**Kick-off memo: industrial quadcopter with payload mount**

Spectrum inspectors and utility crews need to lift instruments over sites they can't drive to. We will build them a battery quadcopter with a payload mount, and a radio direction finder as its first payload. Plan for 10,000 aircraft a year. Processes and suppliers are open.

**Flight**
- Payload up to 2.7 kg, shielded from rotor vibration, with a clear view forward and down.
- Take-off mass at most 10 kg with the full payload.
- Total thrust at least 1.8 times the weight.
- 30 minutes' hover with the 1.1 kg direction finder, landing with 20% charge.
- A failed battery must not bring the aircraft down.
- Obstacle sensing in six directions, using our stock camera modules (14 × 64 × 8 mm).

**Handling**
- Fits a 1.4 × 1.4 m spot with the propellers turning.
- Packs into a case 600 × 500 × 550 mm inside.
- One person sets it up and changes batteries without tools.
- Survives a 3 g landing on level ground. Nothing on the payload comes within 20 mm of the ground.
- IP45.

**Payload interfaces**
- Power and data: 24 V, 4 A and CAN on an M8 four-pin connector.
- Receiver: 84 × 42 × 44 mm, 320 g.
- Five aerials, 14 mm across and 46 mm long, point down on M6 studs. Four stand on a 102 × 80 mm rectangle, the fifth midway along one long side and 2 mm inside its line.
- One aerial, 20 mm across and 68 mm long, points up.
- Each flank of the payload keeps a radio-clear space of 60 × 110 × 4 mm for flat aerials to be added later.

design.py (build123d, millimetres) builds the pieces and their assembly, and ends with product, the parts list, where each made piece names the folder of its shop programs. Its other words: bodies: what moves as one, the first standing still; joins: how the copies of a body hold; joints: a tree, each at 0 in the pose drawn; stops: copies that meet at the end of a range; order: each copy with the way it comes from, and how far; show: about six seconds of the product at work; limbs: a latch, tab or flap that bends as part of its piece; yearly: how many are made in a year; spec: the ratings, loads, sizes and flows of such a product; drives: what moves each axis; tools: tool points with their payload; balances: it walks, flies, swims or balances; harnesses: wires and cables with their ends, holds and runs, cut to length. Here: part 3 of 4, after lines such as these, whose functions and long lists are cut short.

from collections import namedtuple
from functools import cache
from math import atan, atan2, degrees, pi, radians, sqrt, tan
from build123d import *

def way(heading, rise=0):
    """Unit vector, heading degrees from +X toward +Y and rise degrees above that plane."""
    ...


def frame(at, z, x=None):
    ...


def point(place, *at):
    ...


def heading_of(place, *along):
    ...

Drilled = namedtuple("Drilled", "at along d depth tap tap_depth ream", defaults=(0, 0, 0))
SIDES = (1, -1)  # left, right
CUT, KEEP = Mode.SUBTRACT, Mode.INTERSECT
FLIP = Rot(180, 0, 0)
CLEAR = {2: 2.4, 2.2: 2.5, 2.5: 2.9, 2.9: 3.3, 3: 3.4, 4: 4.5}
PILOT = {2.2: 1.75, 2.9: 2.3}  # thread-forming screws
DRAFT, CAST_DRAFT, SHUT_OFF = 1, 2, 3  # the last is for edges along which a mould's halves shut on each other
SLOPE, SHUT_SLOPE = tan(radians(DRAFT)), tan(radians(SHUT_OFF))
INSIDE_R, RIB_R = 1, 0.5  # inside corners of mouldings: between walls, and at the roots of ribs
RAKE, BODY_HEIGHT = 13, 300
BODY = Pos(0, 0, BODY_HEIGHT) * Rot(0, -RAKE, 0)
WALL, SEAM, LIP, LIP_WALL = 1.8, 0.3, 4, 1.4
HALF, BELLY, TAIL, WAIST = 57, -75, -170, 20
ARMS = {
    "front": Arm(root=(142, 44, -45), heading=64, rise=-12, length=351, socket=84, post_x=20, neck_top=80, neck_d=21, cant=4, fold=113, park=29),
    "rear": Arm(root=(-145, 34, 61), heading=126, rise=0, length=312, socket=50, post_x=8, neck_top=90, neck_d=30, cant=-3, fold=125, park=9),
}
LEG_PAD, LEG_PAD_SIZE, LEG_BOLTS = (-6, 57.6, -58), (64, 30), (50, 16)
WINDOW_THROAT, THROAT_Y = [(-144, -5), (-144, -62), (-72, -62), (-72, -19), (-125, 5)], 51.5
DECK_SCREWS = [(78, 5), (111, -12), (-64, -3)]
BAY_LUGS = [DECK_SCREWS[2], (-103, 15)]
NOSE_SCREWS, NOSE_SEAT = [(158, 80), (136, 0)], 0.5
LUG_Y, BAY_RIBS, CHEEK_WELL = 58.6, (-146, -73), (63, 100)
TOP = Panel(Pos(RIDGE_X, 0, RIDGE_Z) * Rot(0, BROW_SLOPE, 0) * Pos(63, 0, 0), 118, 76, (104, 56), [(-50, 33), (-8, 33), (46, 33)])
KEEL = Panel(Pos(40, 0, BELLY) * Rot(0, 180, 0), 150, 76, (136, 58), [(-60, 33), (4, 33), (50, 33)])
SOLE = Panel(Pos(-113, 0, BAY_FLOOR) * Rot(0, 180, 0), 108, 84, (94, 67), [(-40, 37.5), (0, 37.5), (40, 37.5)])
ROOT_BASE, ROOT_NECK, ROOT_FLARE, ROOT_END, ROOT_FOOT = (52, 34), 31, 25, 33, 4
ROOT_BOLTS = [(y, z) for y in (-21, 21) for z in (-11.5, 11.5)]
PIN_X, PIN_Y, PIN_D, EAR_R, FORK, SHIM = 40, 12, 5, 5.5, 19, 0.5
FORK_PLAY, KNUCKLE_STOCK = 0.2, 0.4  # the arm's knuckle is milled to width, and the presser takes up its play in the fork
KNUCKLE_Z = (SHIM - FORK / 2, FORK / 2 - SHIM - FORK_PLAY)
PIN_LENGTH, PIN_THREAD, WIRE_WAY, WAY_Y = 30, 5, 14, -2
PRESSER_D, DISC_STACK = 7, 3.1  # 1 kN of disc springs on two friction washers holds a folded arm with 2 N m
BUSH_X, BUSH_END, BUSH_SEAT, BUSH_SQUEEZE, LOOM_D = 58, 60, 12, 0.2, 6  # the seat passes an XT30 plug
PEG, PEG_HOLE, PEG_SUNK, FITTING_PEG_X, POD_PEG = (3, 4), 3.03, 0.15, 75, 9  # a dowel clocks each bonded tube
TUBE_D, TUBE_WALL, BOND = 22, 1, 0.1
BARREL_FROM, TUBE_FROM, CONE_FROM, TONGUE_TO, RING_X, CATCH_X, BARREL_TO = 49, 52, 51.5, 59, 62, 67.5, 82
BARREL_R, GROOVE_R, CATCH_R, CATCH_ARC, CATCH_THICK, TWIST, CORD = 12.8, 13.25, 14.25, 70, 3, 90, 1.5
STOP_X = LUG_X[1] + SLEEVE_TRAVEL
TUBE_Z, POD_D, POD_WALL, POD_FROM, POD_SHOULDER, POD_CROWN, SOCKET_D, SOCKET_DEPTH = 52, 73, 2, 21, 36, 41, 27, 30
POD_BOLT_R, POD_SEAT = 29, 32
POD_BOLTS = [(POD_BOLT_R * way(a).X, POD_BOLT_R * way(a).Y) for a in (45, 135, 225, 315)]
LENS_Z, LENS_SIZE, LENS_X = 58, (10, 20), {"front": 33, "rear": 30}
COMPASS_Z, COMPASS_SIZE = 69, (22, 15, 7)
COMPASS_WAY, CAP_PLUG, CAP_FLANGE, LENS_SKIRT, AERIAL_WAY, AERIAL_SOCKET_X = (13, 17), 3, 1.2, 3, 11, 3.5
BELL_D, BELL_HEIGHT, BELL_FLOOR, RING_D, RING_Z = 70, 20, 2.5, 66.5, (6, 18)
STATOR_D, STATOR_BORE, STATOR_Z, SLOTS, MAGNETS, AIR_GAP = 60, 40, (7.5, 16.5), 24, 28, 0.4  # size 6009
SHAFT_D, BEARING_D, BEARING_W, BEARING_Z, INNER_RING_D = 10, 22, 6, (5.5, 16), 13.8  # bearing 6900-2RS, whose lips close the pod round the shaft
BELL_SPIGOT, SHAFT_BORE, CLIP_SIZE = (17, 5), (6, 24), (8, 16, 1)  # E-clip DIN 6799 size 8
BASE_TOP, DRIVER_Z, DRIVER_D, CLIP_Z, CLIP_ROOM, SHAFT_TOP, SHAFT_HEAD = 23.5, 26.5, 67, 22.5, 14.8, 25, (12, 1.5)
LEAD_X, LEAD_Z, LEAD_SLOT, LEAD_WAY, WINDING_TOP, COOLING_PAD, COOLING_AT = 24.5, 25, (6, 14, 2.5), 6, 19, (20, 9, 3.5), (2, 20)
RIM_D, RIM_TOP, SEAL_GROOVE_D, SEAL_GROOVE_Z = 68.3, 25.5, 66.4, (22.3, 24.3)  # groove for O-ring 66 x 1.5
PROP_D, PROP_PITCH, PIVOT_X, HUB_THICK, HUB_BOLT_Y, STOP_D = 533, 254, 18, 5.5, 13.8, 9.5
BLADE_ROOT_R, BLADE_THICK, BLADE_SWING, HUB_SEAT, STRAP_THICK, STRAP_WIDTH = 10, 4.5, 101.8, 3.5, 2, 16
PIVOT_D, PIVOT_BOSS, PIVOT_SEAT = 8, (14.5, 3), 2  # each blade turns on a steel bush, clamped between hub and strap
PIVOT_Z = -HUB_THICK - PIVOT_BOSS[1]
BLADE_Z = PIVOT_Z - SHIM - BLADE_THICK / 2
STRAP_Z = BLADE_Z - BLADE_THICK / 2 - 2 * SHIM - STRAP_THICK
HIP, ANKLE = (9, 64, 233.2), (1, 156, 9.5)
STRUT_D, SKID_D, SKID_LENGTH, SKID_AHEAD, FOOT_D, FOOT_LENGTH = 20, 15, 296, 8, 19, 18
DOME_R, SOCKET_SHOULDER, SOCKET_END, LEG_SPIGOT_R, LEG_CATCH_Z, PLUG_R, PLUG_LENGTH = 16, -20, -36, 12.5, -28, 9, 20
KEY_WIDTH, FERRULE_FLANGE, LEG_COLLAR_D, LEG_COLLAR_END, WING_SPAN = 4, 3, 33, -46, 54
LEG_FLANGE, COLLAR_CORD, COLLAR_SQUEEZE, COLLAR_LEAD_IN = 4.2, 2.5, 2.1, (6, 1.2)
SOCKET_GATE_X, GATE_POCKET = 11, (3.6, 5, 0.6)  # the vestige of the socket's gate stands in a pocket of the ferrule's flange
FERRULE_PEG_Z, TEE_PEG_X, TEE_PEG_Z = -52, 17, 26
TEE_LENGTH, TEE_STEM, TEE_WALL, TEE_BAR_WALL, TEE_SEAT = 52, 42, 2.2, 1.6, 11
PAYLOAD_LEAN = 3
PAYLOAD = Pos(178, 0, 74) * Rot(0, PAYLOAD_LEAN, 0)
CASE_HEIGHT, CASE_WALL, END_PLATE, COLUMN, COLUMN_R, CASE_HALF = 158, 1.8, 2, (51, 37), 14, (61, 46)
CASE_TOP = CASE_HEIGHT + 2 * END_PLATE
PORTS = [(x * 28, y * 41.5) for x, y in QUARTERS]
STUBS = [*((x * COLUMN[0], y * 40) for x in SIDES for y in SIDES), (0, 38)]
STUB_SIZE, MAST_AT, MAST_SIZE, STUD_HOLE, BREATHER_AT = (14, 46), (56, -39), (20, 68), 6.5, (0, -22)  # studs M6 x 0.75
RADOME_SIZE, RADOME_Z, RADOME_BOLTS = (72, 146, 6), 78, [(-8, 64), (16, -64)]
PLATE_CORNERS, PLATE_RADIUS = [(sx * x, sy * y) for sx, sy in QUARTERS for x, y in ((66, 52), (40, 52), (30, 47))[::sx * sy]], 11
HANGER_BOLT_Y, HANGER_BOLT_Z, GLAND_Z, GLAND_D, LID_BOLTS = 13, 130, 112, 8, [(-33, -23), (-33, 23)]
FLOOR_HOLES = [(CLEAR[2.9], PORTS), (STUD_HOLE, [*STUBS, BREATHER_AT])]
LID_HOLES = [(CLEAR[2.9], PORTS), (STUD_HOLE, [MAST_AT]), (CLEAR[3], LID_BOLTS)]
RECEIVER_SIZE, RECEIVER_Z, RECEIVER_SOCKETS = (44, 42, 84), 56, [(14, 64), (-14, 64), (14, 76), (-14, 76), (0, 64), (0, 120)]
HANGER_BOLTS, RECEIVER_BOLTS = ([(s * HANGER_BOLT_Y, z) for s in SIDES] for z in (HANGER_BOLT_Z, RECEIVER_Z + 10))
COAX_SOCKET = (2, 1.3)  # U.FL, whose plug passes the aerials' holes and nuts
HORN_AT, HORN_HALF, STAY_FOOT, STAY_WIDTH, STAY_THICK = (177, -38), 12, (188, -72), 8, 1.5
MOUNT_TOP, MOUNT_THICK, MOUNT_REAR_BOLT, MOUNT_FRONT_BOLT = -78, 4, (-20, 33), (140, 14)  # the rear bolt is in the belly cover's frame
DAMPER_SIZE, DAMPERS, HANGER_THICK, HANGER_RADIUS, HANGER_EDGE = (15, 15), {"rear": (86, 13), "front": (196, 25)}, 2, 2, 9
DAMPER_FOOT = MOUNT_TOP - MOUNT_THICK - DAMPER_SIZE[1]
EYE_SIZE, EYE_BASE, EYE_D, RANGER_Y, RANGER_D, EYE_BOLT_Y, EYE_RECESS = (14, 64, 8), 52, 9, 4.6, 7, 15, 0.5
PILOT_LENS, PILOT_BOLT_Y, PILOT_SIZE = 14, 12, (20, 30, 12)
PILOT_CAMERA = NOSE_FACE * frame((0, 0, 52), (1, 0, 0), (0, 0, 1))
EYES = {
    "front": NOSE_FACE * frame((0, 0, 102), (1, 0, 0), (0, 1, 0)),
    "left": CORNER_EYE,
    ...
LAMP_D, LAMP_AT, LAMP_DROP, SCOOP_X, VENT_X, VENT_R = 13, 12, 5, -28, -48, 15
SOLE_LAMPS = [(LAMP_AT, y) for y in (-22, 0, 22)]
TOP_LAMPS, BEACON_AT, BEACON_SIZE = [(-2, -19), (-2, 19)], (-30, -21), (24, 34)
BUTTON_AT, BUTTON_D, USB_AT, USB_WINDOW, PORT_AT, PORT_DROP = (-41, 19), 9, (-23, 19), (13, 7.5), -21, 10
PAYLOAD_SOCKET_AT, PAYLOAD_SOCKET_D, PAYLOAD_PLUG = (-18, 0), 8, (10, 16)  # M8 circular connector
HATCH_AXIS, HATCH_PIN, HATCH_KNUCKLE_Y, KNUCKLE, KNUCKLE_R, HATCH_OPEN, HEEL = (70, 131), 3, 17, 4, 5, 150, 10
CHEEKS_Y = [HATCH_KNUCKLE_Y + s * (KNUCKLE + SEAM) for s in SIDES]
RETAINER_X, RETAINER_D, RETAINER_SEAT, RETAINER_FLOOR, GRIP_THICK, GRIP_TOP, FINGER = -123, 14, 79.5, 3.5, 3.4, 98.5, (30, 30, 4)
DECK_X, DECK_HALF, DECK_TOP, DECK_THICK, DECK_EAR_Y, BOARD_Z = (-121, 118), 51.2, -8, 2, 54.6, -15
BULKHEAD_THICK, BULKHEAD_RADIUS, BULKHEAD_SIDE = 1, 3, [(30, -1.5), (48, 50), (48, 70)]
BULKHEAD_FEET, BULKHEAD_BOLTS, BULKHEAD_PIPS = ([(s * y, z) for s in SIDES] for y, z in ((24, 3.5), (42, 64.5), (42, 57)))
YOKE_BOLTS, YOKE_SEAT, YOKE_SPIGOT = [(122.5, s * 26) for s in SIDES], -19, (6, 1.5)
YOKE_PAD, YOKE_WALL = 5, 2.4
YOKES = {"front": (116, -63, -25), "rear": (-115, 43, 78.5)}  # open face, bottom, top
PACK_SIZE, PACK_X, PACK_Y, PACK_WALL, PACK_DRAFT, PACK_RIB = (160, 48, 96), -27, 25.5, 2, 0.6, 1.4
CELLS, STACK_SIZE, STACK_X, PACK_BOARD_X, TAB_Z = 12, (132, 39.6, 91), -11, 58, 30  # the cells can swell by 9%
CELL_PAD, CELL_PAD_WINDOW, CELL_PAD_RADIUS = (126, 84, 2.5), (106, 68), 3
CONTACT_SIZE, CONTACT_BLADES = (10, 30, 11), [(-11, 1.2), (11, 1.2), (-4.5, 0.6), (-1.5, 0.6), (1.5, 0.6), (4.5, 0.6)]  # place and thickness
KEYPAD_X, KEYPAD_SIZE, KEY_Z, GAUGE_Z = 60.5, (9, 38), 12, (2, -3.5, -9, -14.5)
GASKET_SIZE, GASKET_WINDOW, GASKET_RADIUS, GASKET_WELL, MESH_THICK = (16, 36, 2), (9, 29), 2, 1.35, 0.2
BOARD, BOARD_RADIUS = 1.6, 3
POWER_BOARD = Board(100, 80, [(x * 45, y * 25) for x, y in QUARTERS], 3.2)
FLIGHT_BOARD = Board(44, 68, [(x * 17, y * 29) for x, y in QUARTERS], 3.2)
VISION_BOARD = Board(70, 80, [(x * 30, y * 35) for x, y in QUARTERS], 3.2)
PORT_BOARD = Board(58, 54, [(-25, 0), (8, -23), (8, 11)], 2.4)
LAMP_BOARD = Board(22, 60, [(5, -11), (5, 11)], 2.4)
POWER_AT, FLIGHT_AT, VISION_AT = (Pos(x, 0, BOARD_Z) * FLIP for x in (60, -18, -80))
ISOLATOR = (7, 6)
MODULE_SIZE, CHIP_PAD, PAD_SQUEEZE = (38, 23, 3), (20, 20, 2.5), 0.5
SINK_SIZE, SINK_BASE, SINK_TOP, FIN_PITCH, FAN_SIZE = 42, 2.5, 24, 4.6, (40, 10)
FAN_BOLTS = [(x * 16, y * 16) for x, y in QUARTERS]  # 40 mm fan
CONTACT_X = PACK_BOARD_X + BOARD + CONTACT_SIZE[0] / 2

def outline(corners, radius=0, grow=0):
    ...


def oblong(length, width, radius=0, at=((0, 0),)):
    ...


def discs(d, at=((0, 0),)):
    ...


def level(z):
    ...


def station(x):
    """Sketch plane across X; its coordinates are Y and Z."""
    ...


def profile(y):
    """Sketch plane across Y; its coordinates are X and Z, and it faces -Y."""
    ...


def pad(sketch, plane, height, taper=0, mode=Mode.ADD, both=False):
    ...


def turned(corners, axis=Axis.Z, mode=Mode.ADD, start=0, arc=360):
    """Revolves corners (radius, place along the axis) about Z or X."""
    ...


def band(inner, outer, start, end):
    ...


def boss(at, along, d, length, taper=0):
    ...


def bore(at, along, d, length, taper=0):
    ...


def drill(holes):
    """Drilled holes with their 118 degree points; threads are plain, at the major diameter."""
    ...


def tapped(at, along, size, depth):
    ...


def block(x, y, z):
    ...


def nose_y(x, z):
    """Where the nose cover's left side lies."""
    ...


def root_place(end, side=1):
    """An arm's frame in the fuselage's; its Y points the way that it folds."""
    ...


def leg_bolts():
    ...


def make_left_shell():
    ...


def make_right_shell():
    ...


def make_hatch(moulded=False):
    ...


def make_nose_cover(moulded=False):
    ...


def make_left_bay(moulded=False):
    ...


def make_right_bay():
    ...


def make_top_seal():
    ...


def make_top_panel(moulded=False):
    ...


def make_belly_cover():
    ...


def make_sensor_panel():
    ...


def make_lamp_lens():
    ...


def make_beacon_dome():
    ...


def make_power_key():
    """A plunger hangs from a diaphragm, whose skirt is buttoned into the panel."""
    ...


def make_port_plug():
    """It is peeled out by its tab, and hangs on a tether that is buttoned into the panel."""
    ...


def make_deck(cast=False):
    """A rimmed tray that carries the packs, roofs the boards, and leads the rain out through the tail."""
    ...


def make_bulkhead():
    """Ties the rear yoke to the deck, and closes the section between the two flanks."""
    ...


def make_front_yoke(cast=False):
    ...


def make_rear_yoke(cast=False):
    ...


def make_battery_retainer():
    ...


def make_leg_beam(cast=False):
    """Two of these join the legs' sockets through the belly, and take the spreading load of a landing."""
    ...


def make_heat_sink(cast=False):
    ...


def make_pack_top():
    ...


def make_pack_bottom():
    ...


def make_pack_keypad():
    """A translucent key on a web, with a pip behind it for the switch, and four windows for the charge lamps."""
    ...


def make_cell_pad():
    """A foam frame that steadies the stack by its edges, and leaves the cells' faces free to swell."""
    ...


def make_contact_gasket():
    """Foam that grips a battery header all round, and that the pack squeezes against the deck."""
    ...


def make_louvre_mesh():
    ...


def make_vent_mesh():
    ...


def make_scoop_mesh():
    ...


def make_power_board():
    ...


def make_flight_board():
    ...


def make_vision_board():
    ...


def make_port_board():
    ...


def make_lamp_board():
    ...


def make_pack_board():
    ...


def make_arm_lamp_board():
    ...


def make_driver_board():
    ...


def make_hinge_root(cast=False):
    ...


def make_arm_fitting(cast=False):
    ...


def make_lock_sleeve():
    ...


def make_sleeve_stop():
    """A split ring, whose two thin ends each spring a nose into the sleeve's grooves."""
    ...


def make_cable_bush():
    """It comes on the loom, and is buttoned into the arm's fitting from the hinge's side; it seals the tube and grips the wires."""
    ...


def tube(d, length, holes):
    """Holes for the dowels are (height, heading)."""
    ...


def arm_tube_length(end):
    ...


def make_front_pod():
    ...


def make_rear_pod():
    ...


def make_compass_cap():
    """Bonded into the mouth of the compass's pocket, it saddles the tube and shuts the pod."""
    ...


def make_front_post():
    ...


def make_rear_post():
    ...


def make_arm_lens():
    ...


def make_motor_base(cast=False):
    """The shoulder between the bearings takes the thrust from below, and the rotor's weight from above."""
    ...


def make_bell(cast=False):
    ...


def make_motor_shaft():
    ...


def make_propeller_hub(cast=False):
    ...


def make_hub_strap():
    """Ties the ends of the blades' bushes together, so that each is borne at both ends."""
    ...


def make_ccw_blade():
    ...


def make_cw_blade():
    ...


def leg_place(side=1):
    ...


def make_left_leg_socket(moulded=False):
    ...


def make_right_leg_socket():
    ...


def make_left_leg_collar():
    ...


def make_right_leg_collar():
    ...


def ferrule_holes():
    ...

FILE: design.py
def make_strut_ferrule(moulded=False):
    under, top, r = SOCKET_END - FERRULE_FLANGE, SOCKET_END + PLUG_LENGTH, STRUT_D / 2 - TUBE_WALL - BOND / 2
    with BuildPart() as part:
        turned([(r - 2, under - 25), (r - 0.7, under - 25), (r - 0.3, under - 24), (r, under), (LEG_SPIGOT_R, under), (LEG_SPIGOT_R, SOCKET_END),
                (PLUG_R, SOCKET_END), (PLUG_R - (PLUG_LENGTH - 1) * SLOPE, top - 1), (PLUG_R - 0.9, top), (r - 2.1, top), (r - 2.8, under)])
        pad(oblong(KEY_WIDTH, 3, at=[(0, PLUG_R)]), level(SOCKET_END), 11, DRAFT)
        pad(oblong(*GATE_POCKET[:2], at=[(s * SOCKET_GATE_X, 0) for s in SIDES]), level(SOCKET_END), -GATE_POCKET[2], DRAFT, CUT)
        if not moulded:
            drill(ferrule_holes())
    return part.part


def make_skid_tee():
    r, half = SKID_D / 2 + BOND / 2, TEE_LENGTH / 2
    with BuildPart() as part:
        turned([(0, -half), (r + 1.3, -half), (r + TEE_BAR_WALL, 2 - half), (r + TEE_BAR_WALL, half - 2), (r + 1.3, half), (0, half)], Axis.X, start=45)
        turned([(0, 0), (r + 1.2, 0), (STRUT_D / 2 + TEE_WALL, TEE_SEAT), (STRUT_D / 2 + TEE_WALL, TEE_STEM - 2), (STRUT_D / 2 + 1.6, TEE_STEM), (0, TEE_STEM)], start=45)
        for s in SIDES:
            bore((0, 0, 0), (s, 0, 0), 2 * r, half, -0.55)
        bore((0, 0, TEE_SEAT), (0, 0, 1), STRUT_D + BOND, TEE_STEM - TEE_SEAT, -0.55)
        bore((0, 0, TEE_SEAT), (0, 0, -1), STRUT_D - 2 * TUBE_WALL, TEE_SEAT - 5, 8)
        for at in ((TEE_PEG_X, 0, 0), (0, 0, TEE_PEG_Z)):
            bore(at, (0, 1, 0), PEG_HOLE, STRUT_D)
    return part.part


def make_skid_foot():
    with BuildPart() as part:
        boss((0, 0, 2 - FOOT_LENGTH), (0, 0, 1), FOOT_D, FOOT_LENGTH)
        fillet(part.edges().sort_by(Axis.Z)[-1], 2.5)
        for z in (-3, -7, -11):
            turned([(FOOT_D / 2 + 0.1, z - 0.9), (FOOT_D / 2 - 0.4, z), (FOOT_D / 2 + 0.1, z + 0.9)], mode=CUT)
        bore((0, 0, 0), (0, 0, -1), SKID_D - 0.4, FOOT_LENGTH)
    return part.part


# Payload and its mount

def case_outline(grow=0):
    """A box with a rounded square column at each corner."""
    with BuildSketch() as sketch:
        Rectangle(2 * (CASE_HALF[0] + grow), 2 * (COLUMN[1]))
        Rectangle(2 * COLUMN[0], 2 * (CASE_HALF[1] + grow))
        with GridLocations(2 * COLUMN[0], 2 * COLUMN[1], 2, 2):
            RectangleRounded(2 * (COLUMN_R + grow), 2 * (COLUMN_R + grow), 10 + grow)
    return sketch.sketch


def case_section():
    flutes = [(sx * (COLUMN[0] + a), sy * (COLUMN[1] + b)) for sx in SIDES for sy in SIDES for d in (-3, 3) for a, b in ((d, COLUMN_R - 0.3), (COLUMN_R - 0.3, d))]
    with BuildSketch() as sketch:
        add(case_outline())
        add(case_outline(-CASE_WALL), mode=CUT)
        add(discs(2, flutes))
        add(oblong(6, 4.4, 1.5, [(s * x, s * (CASE_WALL - CASE_HALF[1])) for s in SIDES for x, _ in RADOME_BOLTS]) & case_outline(-1))
        add(discs(7.4, PORTS))
        add(discs(PILOT[2.9], PORTS), mode=CUT)
    return sketch.sketch


def case_holes():
    sides = [Drilled((s * x, -s * CASE_HALF[1], RADOME_Z + z), (0, s, 0), PILOT[2.9], CASE_WALL + 3) for s in SIDES for x, z in RADOME_BOLTS]
    rear = [(0, GLAND_Z, GLAND_D), *((*at, CLEAR[3]) for at in HANGER_BOLTS + RECEIVER_BOLTS)]
    return sides + [Drilled((-CASE_HALF[0], y, z), (1, 0, 0), d, CASE_WALL + 1) for y, z, d in rear]


def make_payload_case():
    with BuildPart() as part:
        pad(case_section(), level(END_PLATE), CASE_HEIGHT)
        drill(case_holes())
    return part.part


def end_plate(holes):
    with BuildPart() as part:
        pad(outline(PLATE_CORNERS, PLATE_RADIUS), level(0), END_PLATE)
        for d, at in holes:
            pad(discs(d, at), level(0), END_PLATE, mode=CUT)
    return part.part


def make_case_floor():
    return end_plate(FLOOR_HOLES)


def make_case_lid():
    return end_plate(LID_HOLES)


def make_side_radome():
    width, height, depth = RADOME_SIZE
    with BuildPart() as part:
        pad(oblong(width, height, 3), level(0), depth, 2)
        pad(oblong(width - 3, height - 3, 1.5), level(0), depth - 1.5, 2, CUT)
        fillet(part.edges(Select.LAST).group_by(Axis.Z)[-1], INSIDE_R)
        for x, y in RADOME_BOLTS:
            boss((x, y, depth - 1), (0, 0, -1), 6.6, depth - 1, DRAFT)
            bore((x, y, 0), (0, 0, 1), CLEAR[2.9], depth)
    return part.part


def mount_feet():
    """Place and height of the mount's rear and front feet, on the left."""
    rear = point(KEEL.place, *MOUNT_REAR_BOLT, WALL)
    return [(rear.X, rear.Y, rear.Z), (*MOUNT_FRONT_BOLT, BELLY + (MOUNT_FRONT_BOLT[1] - 2) * SLOPE)]


def mount_holes():
    return [tapped((STAY_FOOT[0], s * HORN_HALF, STAY_FOOT[1]), (0, -s, 0), 3, 7) for s in SIDES]


def make_mount_frame(cast=False):
    low, (rear_foot, front_foot), (rear, front) = MOUNT_TOP - MOUNT_THICK, (foot[:2] for foot in mount_feet()), DAMPERS.values()
    lug, parting = (STAY_FOOT[0], HORN_HALF - 2.3), level(low + MOUNT_THICK / 2)
    bars = [(rear_foot, rear), (rear, front_foot), (rear_foot, front_foot), (front_foot, front), (lug, front), (lug, (front_foot[0], -front_foot[1]))]
    bars = [[(x, s * y) for x, y in bar] for bar in bars for s in SIDES] + [[(x, y), (x, -y)] for x, y in (rear, front_foot, lug)]
    with BuildPart() as part:
        for a, b in bars:
            with BuildSketch(parting):
                SlotCenterPoint(((a[0] + b[0]) / 2, (a[1] + b[1]) / 2), a, 4)
            extrude(amount=MOUNT_THICK / 2, taper=CAST_DRAFT, both=True)
        for d, eyes in ((DAMPER_SIZE[0] + 1, (rear, front)), (10, (rear_foot, front_foot))):
            pad(discs(d, [(x, s * y) for x, y in eyes for s in SIDES]), parting, MOUNT_THICK / 2, CAST_DRAFT, both=True)
        for s in SIDES:
            for x, y, z in mount_feet():
                boss((x, s * y, MOUNT_TOP), (0, 0, 1), 8, z - MOUNT_TOP, 3)
                bore((x, s * y, low), (0, 0, 1), CLEAR[3], 9, -CAST_DRAFT)
            for x, y in (rear, front):
                bore((x, s * y, low + HANGER_THICK), (0, 0, -1), CLEAR[4], HANGER_THICK, -CAST_DRAFT)
                bore((x, s * y, low + HANGER_THICK), (0, 0, 1), 9, MOUNT_THICK, -5)
            for end, draft in ((STAY_FOOT[1] + 4, 0.6), (low, CAST_DRAFT)):
                pad(oblong(8, 4.7, at=[(lug[0], s * lug[1])]), parting, end - parting.origin.Z, draft)
        if not cast:
            drill(mount_holes())
    return part.part


def stay_length():
    return (Vector(HORN_AT) - Vector(STAY_FOOT)).length


def make_mount_stay():
    with BuildPart() as part:
        with BuildSketch():
            SlotCenterToCenter(stay_length(), STAY_WIDTH)
            with GridLocations(stay_length(), 0, 2, 1):
                Circle(CLEAR[3] / 2, mode=CUT)
        extrude(amount=STAY_THICK)
    return part.part


Hanger = namedtuple("Hanger", "place angle width foot_hole arm_hole")


def hanger(end):
    """An angle of sheet between the case and a pair of dampers. Its origin is the outer corner of the bend, its foot lies along -X."""
    under = PAYLOAD.inverse() * BODY * Pos(DAMPERS[end][0], 0, DAMPER_FOOT - HANGER_THICK * (end == "front"))
    seat, along, tilt = under.position, heading_of(under, 1, 0, 0), RAKE + PAYLOAD_LEAN
    width = 2 * (DAMPERS[end][1] + HANGER_EDGE)
    if end == "front":
        reach = (seat.Z - CASE_TOP) / along.Z
        corner = seat - along * reach
        return Hanger(Pos(corner), tilt, width, (corner.X - LID_BOLTS[1][0], LID_BOLTS[1][1]), (reach, DAMPERS[end][1]))
    reach = (-CASE_HALF[0] - seat.X) / along.X
    corner = seat + along * reach
    return Hanger(frame(corner, (-1, 0, 0), (0, 0, 1)), 90 + tilt, width, (corner.Z - HANGER_BOLT_Z, HANGER_BOLT_Y), (reach, DAMPERS[end][1]))


def hanger_piece(end):
    shape, outer = hanger(end), HANGER_RADIUS + HANGER_THICK
    setback = outer * tan(radians(shape.angle / 2))
    with BuildPart() as part:
        for plane, (x, y), size in ((Plane.XY.rotated((0, 0, 180)), shape.foot_hole, 3), (Plane.XY.rotated((0, -shape.angle, 0)), shape.arm_hole, 4)):
            with BuildSketch(plane) as leg:
                with Locations((setback, 0)):
                    Rectangle(x + HANGER_EDGE - setback, shape.width, align=(Align.MIN, Align.CENTER))
                fillet(leg.vertices().group_by(Axis.X)[-1], HANGER_EDGE / 2)
                add(discs(CLEAR[size], [(x, y), (x, -y)]), mode=CUT)
            extrude(amount=HANGER_THICK)
        revolve(station(-setback) * oblong(shape.width, HANGER_THICK, at=[(0, HANGER_THICK / 2)]), Axis((-setback, 0, outer), (0, -1, 0)), shape.angle)
    return part.part


def make_front_hanger():
    return hanger_piece("front")


def make_rear_hanger():
    return hanger_piece("rear")


# Bought parts

@cache
def button_screw(d, length):
    """ISO 7380."""
    head, height, key = {3: (5.7, 1.65, 2), 4: (7.6, 2.2, 2.5)}[d]
    with BuildPart() as part:
        turned([(0, -length), (d / 2 - 0.35, -length), (d / 2, 0.35 - length), (d / 2, 0), (head / 2, 0), (head / 2, 0.3), (head * 0.38, height * 0.7), (head * 0.24, height), (0, height)])
        hexagon_socket(key, height, height * 0.7)
    return part.part


def hexagon_socket(key, top, depth):
    pad(outline([(way(a).X * key / sqrt(3), way(a).Y * key / sqrt(3)) for a in range(0, 360, 60)]), level(top), -depth, mode=CUT)


@cache
def cap_screw(length):
    """ISO 4762 M2."""
    with BuildPart() as part:
        turned([(0, -length), (1, -length), (1, 0), (1.9, 0), (1.9, 2), (0, 2)])
        hexagon_socket(1.5, 2, 1.1)
    return part.part


@cache
def tapping_screw(d, length):
    head, height = 1.9 * d, 0.83 * d
    with BuildPart() as part:
        turned([(0, -length), (0.1 * d, -length), (d / 2, 0.8 * d - length), (d / 2, 0), (head / 2, 0), (head / 2, 0.58 * height), (head / 3, height), (0, height)])
        pad(oblong(d, 0.25 * d), level(height), -height / 2, mode=CUT)
        pad(oblong(0.25 * d, d), level(height), -height / 2, mode=CUT)
    return part.part


@cache
def shoulder_screw(length):
    """Low head, 5 mm shoulder, M4; the shoulder seats on z = 0."""
    r = PIN_D / 2 - 0.015
    with BuildPart() as part:
        turned([(0, -PIN_THREAD), (1.6, -PIN_THREAD), (2, 0.4 - PIN_THREAD), (2, 0), (r, 0), (r, length), (4.5, length), (4.5, length + 2.2), (4.2, length + 2.5), (0, length + 2.5)])
        hexagon_socket(2.5, length + 2.5, 1.8)
    return part.part


@cache
def nut(d, flats, height):
    with BuildPart() as part:
        with BuildSketch():
            RegularPolygon(flats / 2, 6, major_radius=False)
            Circle(d / 2, mode=CUT)
        extrude(amount=height)
    return part.part


@cache
def ring(inner, outer, height):
    with BuildPart() as part:
        turned(band(inner / 2, outer / 2, 0, height))
    return part.part


def e_clip():
    """DIN 6799."""
    groove, outside, thick = CLIP_SIZE
    with BuildPart() as part:
        turned(band(groove / 2, outside / 2, 0, thick))
        pad(outline([(0, -3.2), (9, -4.1), (9, 4.1), (0, 3.2)]), level(0), thick, mode=CUT)
    return part.part


def dowel_pin():
    """ISO 2338."""
    with BuildPart() as part:
        boss((0, 0, 0), (0, 0, 1), *PEG)
        chamfer(part.edges().filter_by(GeomType.CIRCLE), 0.3)
    return part.part


def disc_stack():
    """Two nests of three disc springs, DIN 2093 A 10, squeezed from 3.5 high."""
    cone = (DISC_STACK - 3) / 2
    with BuildPart() as part:
        turned([(2.6, 0), (3.4, 0), (5, cone), (5, DISC_STACK - cone), (3.4, DISC_STACK), (2.6, DISC_STACK)])  # drawn as one piece
    return part.part


def grommet(hole, wall, grip):
    """Lines a hole through a wall, and swells over the last part of it."""
    r = hole / 2
    with BuildPart() as part:
        turned([(r - 1, 1), (r - 1, -wall - 0.6), (r - 0.2, -wall - 0.6), (r + 0.2, -wall), (r + 0.2, grip - wall - 0.5), (r - 0.1, grip - wall - 0.1), (r - 0.1, 0), (r + 1.5, 0), (r + 1.5, 1)])
    return part.part


def o_ring(inner, cord):
    with BuildPart() as part:
        Torus((inner + cord) / 2, cord / 2)
    return part.part

def grooved_pin():
    """ISO 8746."""
    r, length = HATCH_PIN / 2, 3 * KNUCKLE
    with BuildPart() as part:  # drawn without its ridges
        turned([(0, -length), (r - 0.4, -length), (r, 0.9 - length), (r, 0), (2.6, 0), (2.1, 0.9), (1.1, 1.6), (0, 1.8)])
    return part.part


def stator_core():
    r = STATOR_D / 2
    with BuildPart() as part:
        with BuildSketch(level(STATOR_Z[0])):
            Circle(r)
            Circle(STATOR_BORE / 2, mode=CUT)
            with PolarLocations(0, SLOTS, 180 / SLOTS):
                Polygon((22.5, -1.5), (28.7, -2.3), (29.2, -0.8), (r + 1, -0.8), (r + 1, 0.8), (29.2, 0.8), (28.7, 2.3), (22.5, 1.5), align=None, mode=CUT)
        extrude(amount=STATOR_Z[1] - STATOR_Z[0])
    return part.part


def stator_winding():
    height, middle = STATOR_Z[1] - STATOR_Z[0], [(0, sum(STATOR_Z) / 2)]
    coil = Solid.extrude((station(23) * (oblong(5.7, height + 4, 2.4, middle) - oblong(3, height, at=middle))).face(), (5.3, 0, 0))
    with BuildPart() as part:
        turned(band(23.4, 26.5, STATOR_Z[1] + 1.4, WINDING_TOP))
        boss((LEAD_X, 0, WINDING_TOP - 1), (0, 0, 1), LEAD_WAY - 2, LEAD_Z - WINDING_TOP + 1)
        add([coil.rotate(Axis.Z, k * 360 / SLOTS) for k in range(SLOTS)])
    return part.part


def magnet_ring():
    face = STATOR_D / 2 + AIR_GAP
    with BuildPart() as part:
        turned(band(face + 1.7, RING_D / 2, *RING_Z))
        with BuildSketch(level(RING_Z[0] + 1)):
            with PolarLocations(face + 1, MAGNETS):
                Rectangle(2, 5.4)
        extrude(amount=RING_Z[1] - RING_Z[0] - 2)
    return part.part


def sensor_module(size, barrels, bolt_y):
    """A camera unit behind a cover's wall, with its lens barrels, two tapped holes and a socket at the back."""
    with BuildPart() as part:
        pad(oblong(*size[:2], 3), level(-WALL), -size[2])
        for y, d in barrels:
            boss((0, y, -WALL), (0, 0, 1), d, WALL - 0.3)
            bore((0, y, -0.3), (0, 0, -1), d - 1.6, 0.8, 50)
        pad(discs(2, [(0, s * bolt_y) for s in SIDES]), level(-WALL), -5.5, mode=CUT)
        pad(oblong(4.4, 8.4), level(-WALL - size[2]), -1)
    return part.part


def stub_aerial(d, length):
    with BuildPart() as part:
        turned([(0, -7), (3, -7), (3, 0), (d / 2, 0), (d / 2 - 0.3, length), (0, length)])
        fillet(part.edges().sort_by(Axis.Z)[-1], 2.5)
    return part.part


def link_aerial():
    with BuildPart() as part:
        turned([(0, 0), (6.5, 0), (6.5, 2), (4, 2), (4, 46), (0, 46)])
        boss((AERIAL_SOCKET_X, 0, 0), (0, 0, -1), *COAX_SOCKET)
    return part.part


def satellite_aerial():
    with BuildPart() as part:
        turned([(0, 0), (15, 0), (15, 3), (12, 3), (12, 31), (0, 31)])
        boss((AERIAL_SOCKET_X, 0, 0), (0, 0, -1), *COAX_SOCKET)
    return part.part


def compass():
    with BuildPart() as part:
        pad(oblong(*COMPASS_SIZE[1:], 1.5), station(0), COMPASS_SIZE[0])
        pad(oblong(12.4, 2.4, at=[(0, -COMPASS_SIZE[2] / 2 - 1.2)]), station(0), 3)
    return part.part


def damper(size, thread, stud=0):
    """A waisted rubber mount, tapped at the top, and tapped or studded below."""
    r, height, t = size[0] / 2, size[1], thread / 2
    foot = [(0, -stud), (t, -stud), (t, 0)] if stud else [(0, 5), (t, 5), (t, 0)]
    with BuildPart() as part:
        turned([*foot, (r, 0), (r, height * 0.2), (r * 0.8, height / 2), (r, height * 0.8), (r, height), (t, height), (t, height - 5), (0, height - 5)])
    return part.part


def slab(length, width, height):
    with BuildPart() as part:
        pad(oblong(length, width), level(0), height)
    return part.part


def fan_frame():
    side, depth = FAN_SIZE
    with BuildPart() as part:
        pad(oblong(side, side, 3.4), level(0), depth)
        pad(discs(side - 2.6), level(0), depth, mode=CUT)
        pad(discs(3.5, FAN_BOLTS), level(0), depth, mode=CUT)
        for sketch in (discs(21), oblong(side - 2, 3), oblong(3, side - 2)):
            pad(sketch, level(0), 2)
        boss((0, 0, 2), (0, 0, 1), 6, 5)
    return part.part


def fan_rotor():
    vane = Pos(14, 0, 6) * Rot(40, 0, 0) * block((-4.4, 3.7), (-4.4, 4.4), (-0.4, 0.4))
    with BuildPart() as part:
        turned([(3.05, 2.4), (10.5, 2.4), (10.5, 9.5), (0, 9.5), (0, 7), (3.05, 7)])
        add([vane.rotate(Axis.Z, k * 360 / 7) for k in range(7)])
    return part.part


def cell_stack():
    """Twelve pouch cells side by side, with the two end tabs and the strip of sense tabs."""
    length, width, height = STACK_SIZE
    front, pitch = STACK_X + length / 2, width / CELLS
    with BuildPart() as part:
        pad(oblong(length - 4, width - 1, at=[(STACK_X, 0)]), level(0), height / 2 - 2, both=True)
        pad(oblong(length, pitch - 0.3, at=[(STACK_X, (k - (CELLS - 1) / 2) * pitch) for k in range(CELLS)]), level(0), height / 2, both=True)
        pad(oblong(length - 30, width - 12, at=[(STACK_X, 0)]), level(0), PACK_SIZE[2] / 2 - PACK_WALL, both=True)
        pad(oblong(8, 2, at=[(s * 12, TAB_Z) for s in SIDES]), station(front - 2), PACK_BOARD_X - front + 2)
        pad(oblong(26, 1, at=[(0, TAB_Z + 9)]), station(front - 2), PACK_BOARD_X - front + 2)
    return part.part


def battery_socket():
    with BuildPart() as part:
        pad(oblong(*CONTACT_SIZE[:2]), level(0), CONTACT_SIZE[2])
        for y, thick in CONTACT_BLADES:
            pad(oblong(6.6, thick, at=[(0, y)]), level(0), 9, mode=CUT)
    return part.part


def battery_header():
    with BuildPart() as part:
        pad(oblong(*CONTACT_SIZE[:2]), level(BOARD_Z - DECK_TOP), DECK_TOP - BOARD_Z - 0.3)
        for y, thick in CONTACT_BLADES:
            pad(oblong(6, thick, at=[(0, y)]), level(-0.3), 8)
    return part.part


def receiver():
    """In the payload's frame: it lies against the rear wall, and its cable gland passes through."""
    wall = CASE_WALL - CASE_HALF[0]
    with BuildPart() as part:
        pad(oblong(*RECEIVER_SIZE[1:], 3, [(0, RECEIVER_Z + RECEIVER_SIZE[2] / 2)]), station(wall), RECEIVER_SIZE[0])
        boss((wall, 0, GLAND_Z), (-1, 0, 0), GLAND_D - 0.2, 8)
        pad(discs(3, HANGER_BOLTS + RECEIVER_BOLTS), station(wall), 9, mode=CUT)
        pad(discs(COAX_SOCKET[0], RECEIVER_SOCKETS), station(wall + RECEIVER_SIZE[0]), COAX_SOCKET[1])
    return part.part


def payload_socket():
    r = PAYLOAD_SOCKET_D / 2
    with BuildPart() as part:
        turned([(0, -9), (r, -9), (r, 0), (r + 1.5, 0), (r + 1.5, 2), (r, 2), (r, 7), (0, 7)])
    return part.part


def payload_plug():
    r, (d, length) = PAYLOAD_SOCKET_D / 2, PAYLOAD_PLUG
    with BuildPart() as part:
        turned([(0, 7), (r, 7), (r, 2.5), (d / 2, 2.5), (d / 2, 10), (2.8, length), (0, length)])
    return part.part


# Where things stand

ARM_KEYS = [(end, side) for end in ARMS for side in SIDES]
ARM_NAMES = [f"{end} {'left' if side > 0 else 'right'}" for end, side in ARM_KEYS]
SPIN = [1, -1, -1, 1]  # 1: anticlockwise from above; each rotor's drag yaws the aircraft the same way as its cant
ALONG_X = Rot(0, 90, 0)


def motor_place(end, side):
    """The motor stands square to its tube, and is canted about it for yaw control."""
    root = BODY * root_place(end, side)
    along = heading_of(root, 1, 0, 0)
    up = along.cross(Vector(0, 0, 1).cross(along))
    return frame(point(root, ARMS[end].length, 0, 0), up, along) * Rot(side * ARMS[end].cant, 0, 0) * Pos(0, 0, -TUBE_Z)


def flank_screw(side, x, y, z):
    return BODY * frame((x, side * y, z), (0, side, 0), (1, 0, 0))


def peg(place, at, out, radius):
    """A dowel that ends just under a round face; its Z points inward."""
    return place * frame(Vector(at) + Vector(out) * (radius - PEG_SUNK), -Vector(out))


def arm_tube(end):
    """Its holes set the motor's cant; turned end for end, it gives the other hand."""
    length, out = arm_tube_length(end), heading_of((BODY * root_place(end) * ALONG_X).inverse() * motor_place(end, 1), 0, 1, 0)
    holes = [(FITTING_PEG_X - TUBE_FROM, 180), (POD_PEG, degrees(atan2(out.Y, out.X)))]
    return tube(TUBE_D, length, [(z, heading) for near, heading in holes for z in (near, length - near)])


def tube_places(end):
    left, right = (BODY * root_place(end, side) * Pos(TUBE_FROM, 0, 0) * ALONG_X for side in SIDES)
    return [left, right * Pos(0, 0, arm_tube_length(end)) * FLIP]


def panel_screws(panel):
    return [BODY * panel.place * Pos(x, s * y, WALL) for x, y in panel.screws for s in SIDES]


ROOTS = [BODY * root_place(*key) for key in ARM_KEYS]
MOTORS = [motor_place(*key) for key in ARM_KEYS]
NECKS = [place * Pos(ARMS[end].post_x, 0, ARMS[end].neck_top) for place, (end, _) in zip(MOTORS, ARM_KEYS)]
LENSES = [place * Pos(0, 0, LENS_Z) * station(LENS_X[end]).location for place, (end, _) in zip(MOTORS, ARM_KEYS)]
ROTORS = [place * Rot(0, 0, 90) for place in MOTORS]
PIVOTS = [place * Rot(0, 0, a) * Pos(PIVOT_X, 0, 0) for place in ROTORS for a in (0, 180)]
LEGS = [leg_place(side) for side in SIDES]
LEG_LENGTH = round((Vector(HIP) - Vector(ANKLE)).length)
STRUT_LENGTH = LEG_LENGTH - TEE_SEAT + SOCKET_END - FERRULE_FLANGE
TEES = [place * Pos(0, 0, -LEG_LENGTH) for place in LEGS]
STRUT_HOLES = [(z - TEE_SEAT, 90) for z in (TEE_PEG_Z, LEG_LENGTH + FERRULE_PEG_Z)]
SKID_HOLES = [(TEE_PEG_X - SKID_AHEAD + SKID_LENGTH / 2, 90)]
ARM_PEGS = [place for root, motor, (end, _) in zip(ROOTS, MOTORS, ARM_KEYS) for place in (
    peg(root, (FITTING_PEG_X, 0, 0), (0, 0, 1), BARREL_R), peg(motor, (SOCKET_DEPTH - ARMS[end].socket - POD_PEG, 0, TUBE_Z), (0, 1, 0), SOCKET_D / 2))]
LEG_PEGS = [peg(place, at, (0, 1, 0), radius) for place in TEES for at, radius in (
    ((0, 0, LEG_LENGTH + FERRULE_PEG_Z), STRUT_D / 2), ((0, 0, TEE_PEG_Z), STRUT_D / 2 + TEE_WALL), ((TEE_PEG_X, 0, 0), SKID_D / 2 + TEE_BAR_WALL))]
PRESSER_LENGTH, BLADE_BUSH_LENGTH = PIN_LENGTH - FORK + FORK_PLAY - DISC_STACK, PIVOT_Z + PIVOT_SEAT - STRAP_Z - STRAP_THICK
PACKS = [BODY * Pos(PACK_X, side * PACK_Y, DECK_TOP + PACK_SIZE[2] / 2) for side in SIDES]
TOP_AT, KEEL_AT, SOLE_AT = (BODY * panel.place for panel in (TOP, KEEL, SOLE))
POWER, FLIGHT, VISION = (BODY * place for place in (POWER_AT, FLIGHT_AT, VISION_AT))
PORT, LAMPS = TOP_AT * Pos(PORT_AT, 0, -PORT_DROP - BOARD), SOLE_AT * Pos(LAMP_AT, 0, -LAMP_DROP - BOARD)
RETAINER, BULKHEAD = BODY * Pos(RETAINER_X, 0, 0), BODY * station(YOKES["rear"][0]).location
RADOMES = [PAYLOAD * Rot(0, 0, a) * frame((0, -CASE_HALF[1], RADOME_Z), (0, -1, 0), (1, 0, 0)) for a in (0, 180)]
DAMPER_PLACES = [BODY * Pos(x, s * y, DAMPER_FOOT) for x, y in DAMPERS.values() for s in SIDES]
PAYLOAD_PORT = KEEL_AT * Pos(*PAYLOAD_SOCKET_AT, WALL)
STAY_MIDDLE, STAY_WAY = (Vector(HORN_AT) + Vector(STAY_FOOT)) / 2, Vector(HORN_AT) - Vector(STAY_FOOT)
EYE_SEATS = {"left": -EYE_RECESS, "right": -EYE_RECESS, "rear": (EYE_SIZE[1] / 2 - EYE_BOLT_Y + 1) * SLOPE}


def copies(piece, places, inner=Location()):
    return [place * inner * piece for place in places]


if __name__ == "__main__":
    eye_barrels = [(s * y, d) for y, d in ((EYE_BASE / 2, EYE_D), (RANGER_Y, RANGER_D)) for s in SIDES]
    bearing_places = [place * Pos(0, 0, z) for place in MOTORS for z in BEARING_Z]
    assembly = Compound(children=[
        BODY * make_deck(),  # Deck-1
        BODY * make_front_yoke(),  # Front yoke-1
        BODY * make_rear_yoke(),  # Rear yoke-1
        *copies(button_screw(3, 20), [BODY * Pos(*at, DECK_TOP) for at in YOKE_BOLTS]),  # Yoke screw
        BULKHEAD * make_bulkhead(),  # Bulkhead-1
        *copies(button_screw(3, 6), [*(BULKHEAD * Pos(*at, BULKHEAD_THICK) for at in BULKHEAD_BOLTS), *(BULKHEAD * Pos(*at) * FLIP for at in BULKHEAD_FEET)]),  # Bulkhead screw
        BODY * make_left_shell(),  # Left shell-1
        BODY * make_right_shell(),  # Right shell-1
        *copies(button_screw(3, 8), [flank_screw(s, x, LUG_Y if (x, z) in BAY_LUGS else HALF, z) for x, z in DECK_SCREWS for s in SIDES]),  # Deck screw
        BODY * make_left_bay(),  # Left bay-1
        BODY * make_right_bay(),  # Right bay-1
        *copies(tapping_screw(2.2, 6.5), [flank_screw(s, BAY_LUGS[1][0], LUG_Y, BAY_LUGS[1][1]) for s in SIDES]),  # Bay screw
        BODY * make_nose_cover(),  # Nose cover-1
        *copies(tapping_screw(2.2, 6.5), [flank_screw(s, x, nose_y(x, z) - NOSE_SEAT, z) for s in SIDES for x, z in NOSE_SCREWS]),  # Nose screw
        TOP_AT * make_top_panel(),  # Top panel-1
        TOP_AT * make_top_seal(),  # Top seal-1
        KEEL_AT * make_belly_cover(),  # Belly cover-1
        SOLE_AT * make_sensor_panel(),  # Sensor panel-1
        *copies(tapping_screw(2.2, 9.5), [place for panel in (TOP, KEEL, SOLE) for place in panel_screws(panel)]),  # Panel screw
        BODY * make_hatch(),  # Hatch-1
        *copies(grooved_pin(), [flank_screw(s, HATCH_AXIS[0], max(CHEEKS_Y) + KNUCKLE / 2 + HATCH_PIN * SLOPE, HATCH_AXIS[1]) for s in SIDES]),  # Hatch pin
        RETAINER * make_battery_retainer(),  # Battery retainer-1
        RETAINER * Pos(0, 0, RETAINER_SEAT + RETAINER_FLOOR) * ring(5.2, 9, SHIM),  # Retainer spring-1
        RETAINER * Pos(0, 0, RETAINER_SEAT) * shoulder_screw(RETAINER_FLOOR + SHIM),  # Retainer screw-1

        *copies(make_louvre_mesh(), [BODY * profile(y).location for y in (THROAT_Y, MESH_THICK - THROAT_Y)]),  # Louvre mesh
        KEEL_AT * Pos(VENT_X, 0, -MESH_THICK) * make_vent_mesh(),  # Vent mesh-1
        SOLE_AT * Pos(SCOOP_X, 0, -MESH_THICK) * make_scoop_mesh(),  # Scoop mesh-1
        *copies(make_contact_gasket(), PACKS, Pos(CONTACT_X, 0, -PACK_SIZE[2] / 2 - GASKET_WELL)),  # Contact gasket

        *copies(make_pack_bottom(), PACKS),  # Pack bottom
        *copies(make_pack_top(), PACKS),  # Pack top
        *copies(cell_stack(), PACKS),  # Cell stack
        *copies(make_cell_pad(), [place * Pos(STACK_X, 0, 0) * profile(y).location for place in PACKS for y in (STACK_SIZE[1] / 2 + CELL_PAD[2], -STACK_SIZE[1] / 2)]),  # Cell pad
        *copies(make_pack_board(), PACKS, station(PACK_BOARD_X).location),  # Pack board
        *copies(battery_socket(), PACKS, Pos(CONTACT_X, 0, -PACK_SIZE[2] / 2)),  # Battery socket
        *copies(make_pack_keypad(), PACKS, Pos(KEYPAD_X, 0, 0) * profile(PACK_WALL + 0.1 - PACK_SIZE[1] / 2).location),  # Pack keypad
        *copies(battery_header(), PACKS, Pos(CONTACT_X, 0, -PACK_SIZE[2] / 2)),  # Battery header

        POWER * make_power_board(),  # Power board-1
        FLIGHT * Pos(0, 0, ISOLATOR[1]) * make_flight_board(),  # Flight board-1
        *copies(damper(ISOLATOR, 3, 5), [FLIGHT * Pos(*hole) for hole in FLIGHT_BOARD.holes]),  # Isolator
        VISION * make_vision_board(),  # Vision board-1
        *copies(button_screw(3, 6), [place * Pos(*hole, BOARD) for place, board in ((POWER, POWER_BOARD), (FLIGHT * Pos(0, 0, ISOLATOR[1]), FLIGHT_BOARD), (VISION, VISION_BOARD)) for hole in board.holes]),  # Board screw
        VISION * Pos(0, 0, BOARD) * slab(*MODULE_SIZE),  # Processor-1
        VISION * Rot(0, 0, 90) * FLIP * slab(*MODULE_SIZE),  # Radio module-1
        *copies(slab(*CHIP_PAD), [VISION * Pos(0, 0, BOARD), VISION * FLIP], Pos(0, 0, MODULE_SIZE[2])),  # Thermal pad
        VISION * make_heat_sink(),  # Heat sink-1
        *copies(button_screw(3, 6), [VISION * Pos(*at) * FLIP for at in FAN_BOLTS]),  # Sink screw
        VISION * Pos(0, 0, SINK_TOP) * fan_frame(),  # Fan frame-1
        VISION * Pos(0, 0, SINK_TOP) * fan_rotor(),  # Fan rotor-1
        *copies(button_screw(3, 16), [VISION * Pos(*at, SINK_TOP + FAN_SIZE[1]) for at in FAN_BOLTS]),  # Fan screw
        PORT * make_port_board(),  # Port board-1
        LAMPS * make_lamp_board(),  # Lamp board-1
        *copies(tapping_screw(2.2, 6.5), [place * Pos(*hole) * FLIP for place, board in ((PORT, PORT_BOARD), (LAMPS, LAMP_BOARD)) for hole in board.holes]),  # Post screw
        *copies(sensor_module(EYE_SIZE, eye_barrels, EYE_BOLT_Y), [BODY * place for place in EYES.values()]),  # Vision module
        BODY * PILOT_CAMERA * sensor_module(PILOT_SIZE, [(0, PILOT_LENS)], PILOT_BOLT_Y),  # Pilot camera-1
        *copies(cap_screw(6), [BODY * place * Pos(0, s * EYE_BOLT_Y, EYE_SEATS.get(name, 0)) for name, place in EYES.items() for s in SIDES]),  # Module screw
        *copies(cap_screw(6), [BODY * PILOT_CAMERA * Pos(0, s * PILOT_BOLT_Y) for s in SIDES]),  # Module screw
        *copies(make_lamp_lens(), [place * Pos(*at, WALL) for place, lamps in ((TOP_AT, TOP_LAMPS), (SOLE_AT, SOLE_LAMPS)) for at in lamps]),  # Lamp lens
        TOP_AT * Pos(*BEACON_AT, WALL) * make_beacon_dome(),  # Beacon dome-1
        TOP_AT * Pos(*BUTTON_AT) * make_power_key(),  # Power key-1
        TOP_AT * Pos(*USB_AT, WALL) * make_port_plug(),  # Port plug-1

        *copies(grommet(WIRE_WAY, WALL + YOKE_PAD, YOKE_PAD), ROOTS, ALONG_X),  # Grommet
        *copies(make_hinge_root(), ROOTS),  # Hinge root
        *copies(button_screw(3, 12), [place * Pos(ROOT_FOOT, *at) for place in ROOTS for at in ROOT_BOLTS], ALONG_X),  # Root screw
        *copies(shoulder_screw(PIN_LENGTH), ROOTS, Pos(PIN_X, PIN_Y, -FORK / 2)),  # Hinge pin
        *copies(ring(5.1, 10, SHIM), [place * Pos(PIN_X, PIN_Y, z) for place in ROOTS for z in (-FORK / 2, KNUCKLE_Z[1])]),  # Hinge shim
        *copies(ring(PIN_D, PRESSER_D - 0.04, PRESSER_LENGTH), ROOTS, Pos(PIN_X, PIN_Y, KNUCKLE_Z[1] + SHIM)),  # Hinge presser
        *copies(disc_stack(), ROOTS, Pos(PIN_X, PIN_Y, KNUCKLE_Z[1] + SHIM + PRESSER_LENGTH)),  # Hinge spring
        *copies(make_arm_fitting(), ROOTS),  # Arm fitting
        *copies(o_ring(2 * GROOVE_R, CORD), ROOTS, Pos(RING_X, 0, 0) * ALONG_X),  # Friction ring
        *copies(make_lock_sleeve(), ROOTS),  # Lock sleeve
        *copies(make_sleeve_stop(), ROOTS, Pos(STOP_X, 0, 0) * ALONG_X),  # Sleeve stop
        *copies(make_cable_bush(), ROOTS, Pos(BUSH_X, 0, 0) * ALONG_X),  # Cable bush
        *copies(arm_tube("front"), tube_places("front")),  # Front tube
        *copies(arm_tube("rear"), tube_places("rear")),  # Rear tube
        *copies(make_front_pod(), MOTORS[:2]),  # Front pod
        *copies(make_rear_pod(), MOTORS[2:]),  # Rear pod
        *copies(dowel_pin(), ARM_PEGS),  # Arm dowel
        *copies(make_front_post(), NECKS[:2]),  # Front post
        *copies(make_rear_post(), NECKS[2:]),  # Rear post
        *copies(link_aerial(), NECKS[:2]),  # Front aerial
        *copies(satellite_aerial(), NECKS[2:]),  # Rear aerial
        *copies(compass(), MOTORS[:2], Pos(CAP_PLUG - ARMS["front"].socket, 0, COMPASS_Z)),  # Compass
        *copies(make_compass_cap(), MOTORS[:2], Pos(0, 0, TUBE_Z) * station(-ARMS["front"].socket).location),  # Compass cap
        *copies(make_arm_lens(), LENSES),  # Arm lens
        *copies(make_arm_lamp_board(), LENSES, Pos(0, 0, -LENS_SKIRT - BOARD)),  # Arm lamp board
        *copies(make_driver_board(), MOTORS, Pos(0, 0, DRIVER_Z)),  # Driver board
        *copies(button_screw(3, 10), [place * Pos(*at, POD_SEAT) for place in MOTORS for at in POD_BOLTS]),  # Pod screw

        *copies(make_motor_base(), MOTORS),  # Motor base
        *copies(stator_core(), MOTORS),  # Stator
        *copies(stator_winding(), MOTORS),  # Winding
        *copies(ring(INNER_RING_D + 0.1, BEARING_D, BEARING_W), bearing_places),  # Bearing outer ring
        *copies(ring(SHAFT_D, INNER_RING_D, BEARING_W), bearing_places),  # Bearing inner ring
        *copies(o_ring(SEAL_GROOVE_D, CORD), MOTORS, Pos(0, 0, sum(SEAL_GROOVE_Z) / 2)),  # Pod seal
        *copies(grommet(LEAD_WAY, BASE_TOP - POD_FROM, BASE_TOP - POD_FROM), MOTORS, Pos(LEAD_X, 0, BASE_TOP)),  # Lead grommet
        *copies(slab(*COOLING_PAD), [place * Pos(COOLING_AT[0], s * COOLING_AT[1], BASE_TOP) for place in MOTORS for s in SIDES]),  # Driver thermal pad
        *copies(make_bell(), ROTORS),  # Bell
        *copies(magnet_ring(), ROTORS),  # Magnet ring
        *copies(make_motor_shaft(), ROTORS),  # Motor shaft
        *copies(ring(SHAFT_D + 0.2, 13.5, SHIM), ROTORS, Pos(0, 0, CLIP_Z - SHIM)),  # Shaft spring
        *copies(e_clip(), ROTORS, Pos(0, 0, CLIP_Z)),  # Shaft clip
        *copies(make_propeller_hub(), ROTORS),  # Propeller hub
        *copies(button_screw(3, 8), [place * Pos(0, s * HUB_BOLT_Y, -HUB_SEAT) * FLIP for place in ROTORS for s in SIDES]),  # Hub screw
        *copies(ring(4.1, PIVOT_D, BLADE_BUSH_LENGTH), PIVOTS, Pos(0, 0, STRAP_Z + STRAP_THICK)),  # Blade bush
        *copies(make_cw_blade(), PIVOTS[2:6], Pos(0, 0, BLADE_Z)),  # CW blade
        *copies(make_ccw_blade(), PIVOTS[:2] + PIVOTS[6:], Pos(0, 0, BLADE_Z)),  # CCW blade
        *copies(ring(PIVOT_D + 0.1, 14, SHIM), [place * Pos(0, 0, z - SHIM) for place in PIVOTS for z in (PIVOT_Z, BLADE_Z - BLADE_THICK / 2)]),  # Blade washer
        *copies(make_hub_strap(), ROTORS, Pos(0, 0, STRAP_Z)),  # Hub strap
        *copies(ring(PIVOT_D + 0.2, 12, SHIM), PIVOTS, Pos(0, 0, STRAP_Z + STRAP_THICK)),  # Blade spring
        *copies(button_screw(4, 16), PIVOTS, Pos(0, 0, STRAP_Z) * FLIP),  # Blade screw

        *copies(make_leg_beam(), [BODY * Pos(x, 0, 0) for x, _ in leg_bolts()[::2]]),  # Leg beam
        LEGS[0] * make_left_leg_socket(),  # Left leg socket-1
        LEGS[1] * make_right_leg_socket(),  # Right leg socket-1
        *copies(button_screw(3, 12), [flank_screw(s, x, LEG_PAD[1] + LEG_FLANGE, z) for s in SIDES for x, z in leg_bolts()]),  # Socket screw
        LEGS[0] * make_left_leg_collar(),  # Left leg collar-1
        LEGS[1] * make_right_leg_collar(),  # Right leg collar-1
        *copies(make_strut_ferrule(), [place * Rot(0, 0, a) for place, a in zip(LEGS, (0, 180))]),  # Strut ferrule
        *copies(tube(STRUT_D, STRUT_LENGTH, STRUT_HOLES), TEES, Pos(0, 0, TEE_SEAT)),  # Strut
        *copies(o_ring(STRUT_D, COLLAR_CORD), LEGS, Pos(0, 0, SOCKET_END - FERRULE_FLANGE - COLLAR_SQUEEZE / 2)),  # Collar ring
        *copies(make_skid_tee(), TEES),  # Skid tee
        *copies(tube(SKID_D, SKID_LENGTH, SKID_HOLES), TEES, Pos(SKID_AHEAD - SKID_LENGTH / 2, 0, 0) * ALONG_X),  # Skid
        *copies(dowel_pin(), LEG_PEGS),  # Leg dowel
        *copies(make_skid_foot(), [place * Pos(SKID_AHEAD + s * SKID_LENGTH / 2, 0, 0) * Rot(0, s * 90, 0) for place in TEES for s in SIDES]),  # Skid foot

        BODY * make_mount_frame(),  # Mount frame-1
        *copies(tapping_screw(2.9, 16), [BODY * Pos(x, s * y, MOUNT_TOP - MOUNT_THICK) * FLIP for x, y, _ in mount_feet()[:1] for s in SIDES]),  # Rear mount screw
        *copies(button_screw(3, 16), [BODY * Pos(x, s * y, MOUNT_TOP - MOUNT_THICK) * FLIP for x, y, _ in mount_feet()[1:] for s in SIDES]),  # Front mount screw
        *copies(make_mount_stay(), [BODY * frame((STAY_MIDDLE.X, s * HORN_HALF, STAY_MIDDLE.Y), (0, s, 0), (STAY_WAY.X, 0, STAY_WAY.Y)) for s in SIDES]),  # Mount stay
        *copies(button_screw(3, 6), [flank_screw(s, x, HORN_HALF + STAY_THICK, z) for s in SIDES for x, z in (HORN_AT, STAY_FOOT)]),  # Stay screw
        *copies(damper(DAMPER_SIZE, 4), DAMPER_PLACES),  # Damper
        *copies(button_screw(4, 6), DAMPER_PLACES, Pos(0, 0, DAMPER_SIZE[1] + HANGER_THICK)),  # Damper screw
        *copies(button_screw(4, 6), DAMPER_PLACES, Pos(0, 0, -HANGER_THICK) * FLIP),  # Damper screw
        PAYLOAD * hanger("front").place * make_front_hanger(),  # Front hanger-1
        PAYLOAD * hanger("rear").place * make_rear_hanger(),  # Rear hanger-1
        *copies(button_screw(3, 10), [PAYLOAD * Pos(*at, CASE_TOP + HANGER_THICK) for at in LID_BOLTS]),  # Hanger screw
        *copies(button_screw(3, 10), [PAYLOAD * frame((-CASE_HALF[0] - HANGER_THICK, s * HANGER_BOLT_Y, HANGER_BOLT_Z), (-1, 0, 0)) for s in SIDES]),  # Hanger screw
        *copies(nut(3, 5.5, 4), [PAYLOAD * Pos(*at, CASE_TOP - END_PLATE) * FLIP for at in LID_BOLTS]),  # Hanger nut
        PAYLOAD_PORT * payload_socket(),  # Payload socket-1
        PAYLOAD_PORT * Pos(0, 0, -WALL) * FLIP * nut(PAYLOAD_SOCKET_D, 13, 4),  # Socket nut-1
        PAYLOAD_PORT * payload_plug(),  # Payload plug-1

        PAYLOAD * make_payload_case(),  # Payload case-1
        PAYLOAD * make_case_floor(),  # Case floor-1
        PAYLOAD * Pos(0, 0, CASE_TOP - END_PLATE) * make_case_lid(),  # Case lid-1

        *copies(tapping_screw(2.9, 9.5), [PAYLOAD * Pos(*at) * end for end in (FLIP, Pos(0, 0, CASE_TOP)) for at in PORTS]),  # Case screw
        *copies(make_side_radome(), RADOMES),  # Side radome
        *copies(tapping_screw(2.9, 13), [place * Pos(*at, RADOME_SIZE[2]) for place in RADOMES for at in RADOME_BOLTS]),  # Radome screw
        PAYLOAD * receiver(),  # Receiver-1
        *copies(button_screw(3, 8), [PAYLOAD * frame((-CASE_HALF[0], *at), (-1, 0, 0)) for at in RECEIVER_BOLTS]),  # Receiver screw
        *copies(stub_aerial(*STUB_SIZE), [PAYLOAD * Pos(*at) * FLIP for at in STUBS]),  # Stub aerial
        PAYLOAD * Pos(*MAST_AT, CASE_TOP) * stub_aerial(*MAST_SIZE),  # Mast aerial-1
        PAYLOAD * Pos(*BREATHER_AT) * FLIP * stub_aerial(11, 6),  # Breather-1
        *copies(nut(6, 10, 3.2), [*(PAYLOAD * Pos(*at, END_PLATE) for at in (*STUBS, BREATHER_AT)), PAYLOAD * Pos(*MAST_AT, CASE_TOP - END_PLATE) * FLIP]),  # Aerial nut
    ])


# The product

GREY, BLACK, BLACK_PAINT = "#a9aab0 plastic", "#232326 plastic", "#2b2b2f paint"
NYLON, ALLOY, SHEET, COVER = "PA6-GF30", "aluminium A380", "aluminium 5052-H32", "ASA"
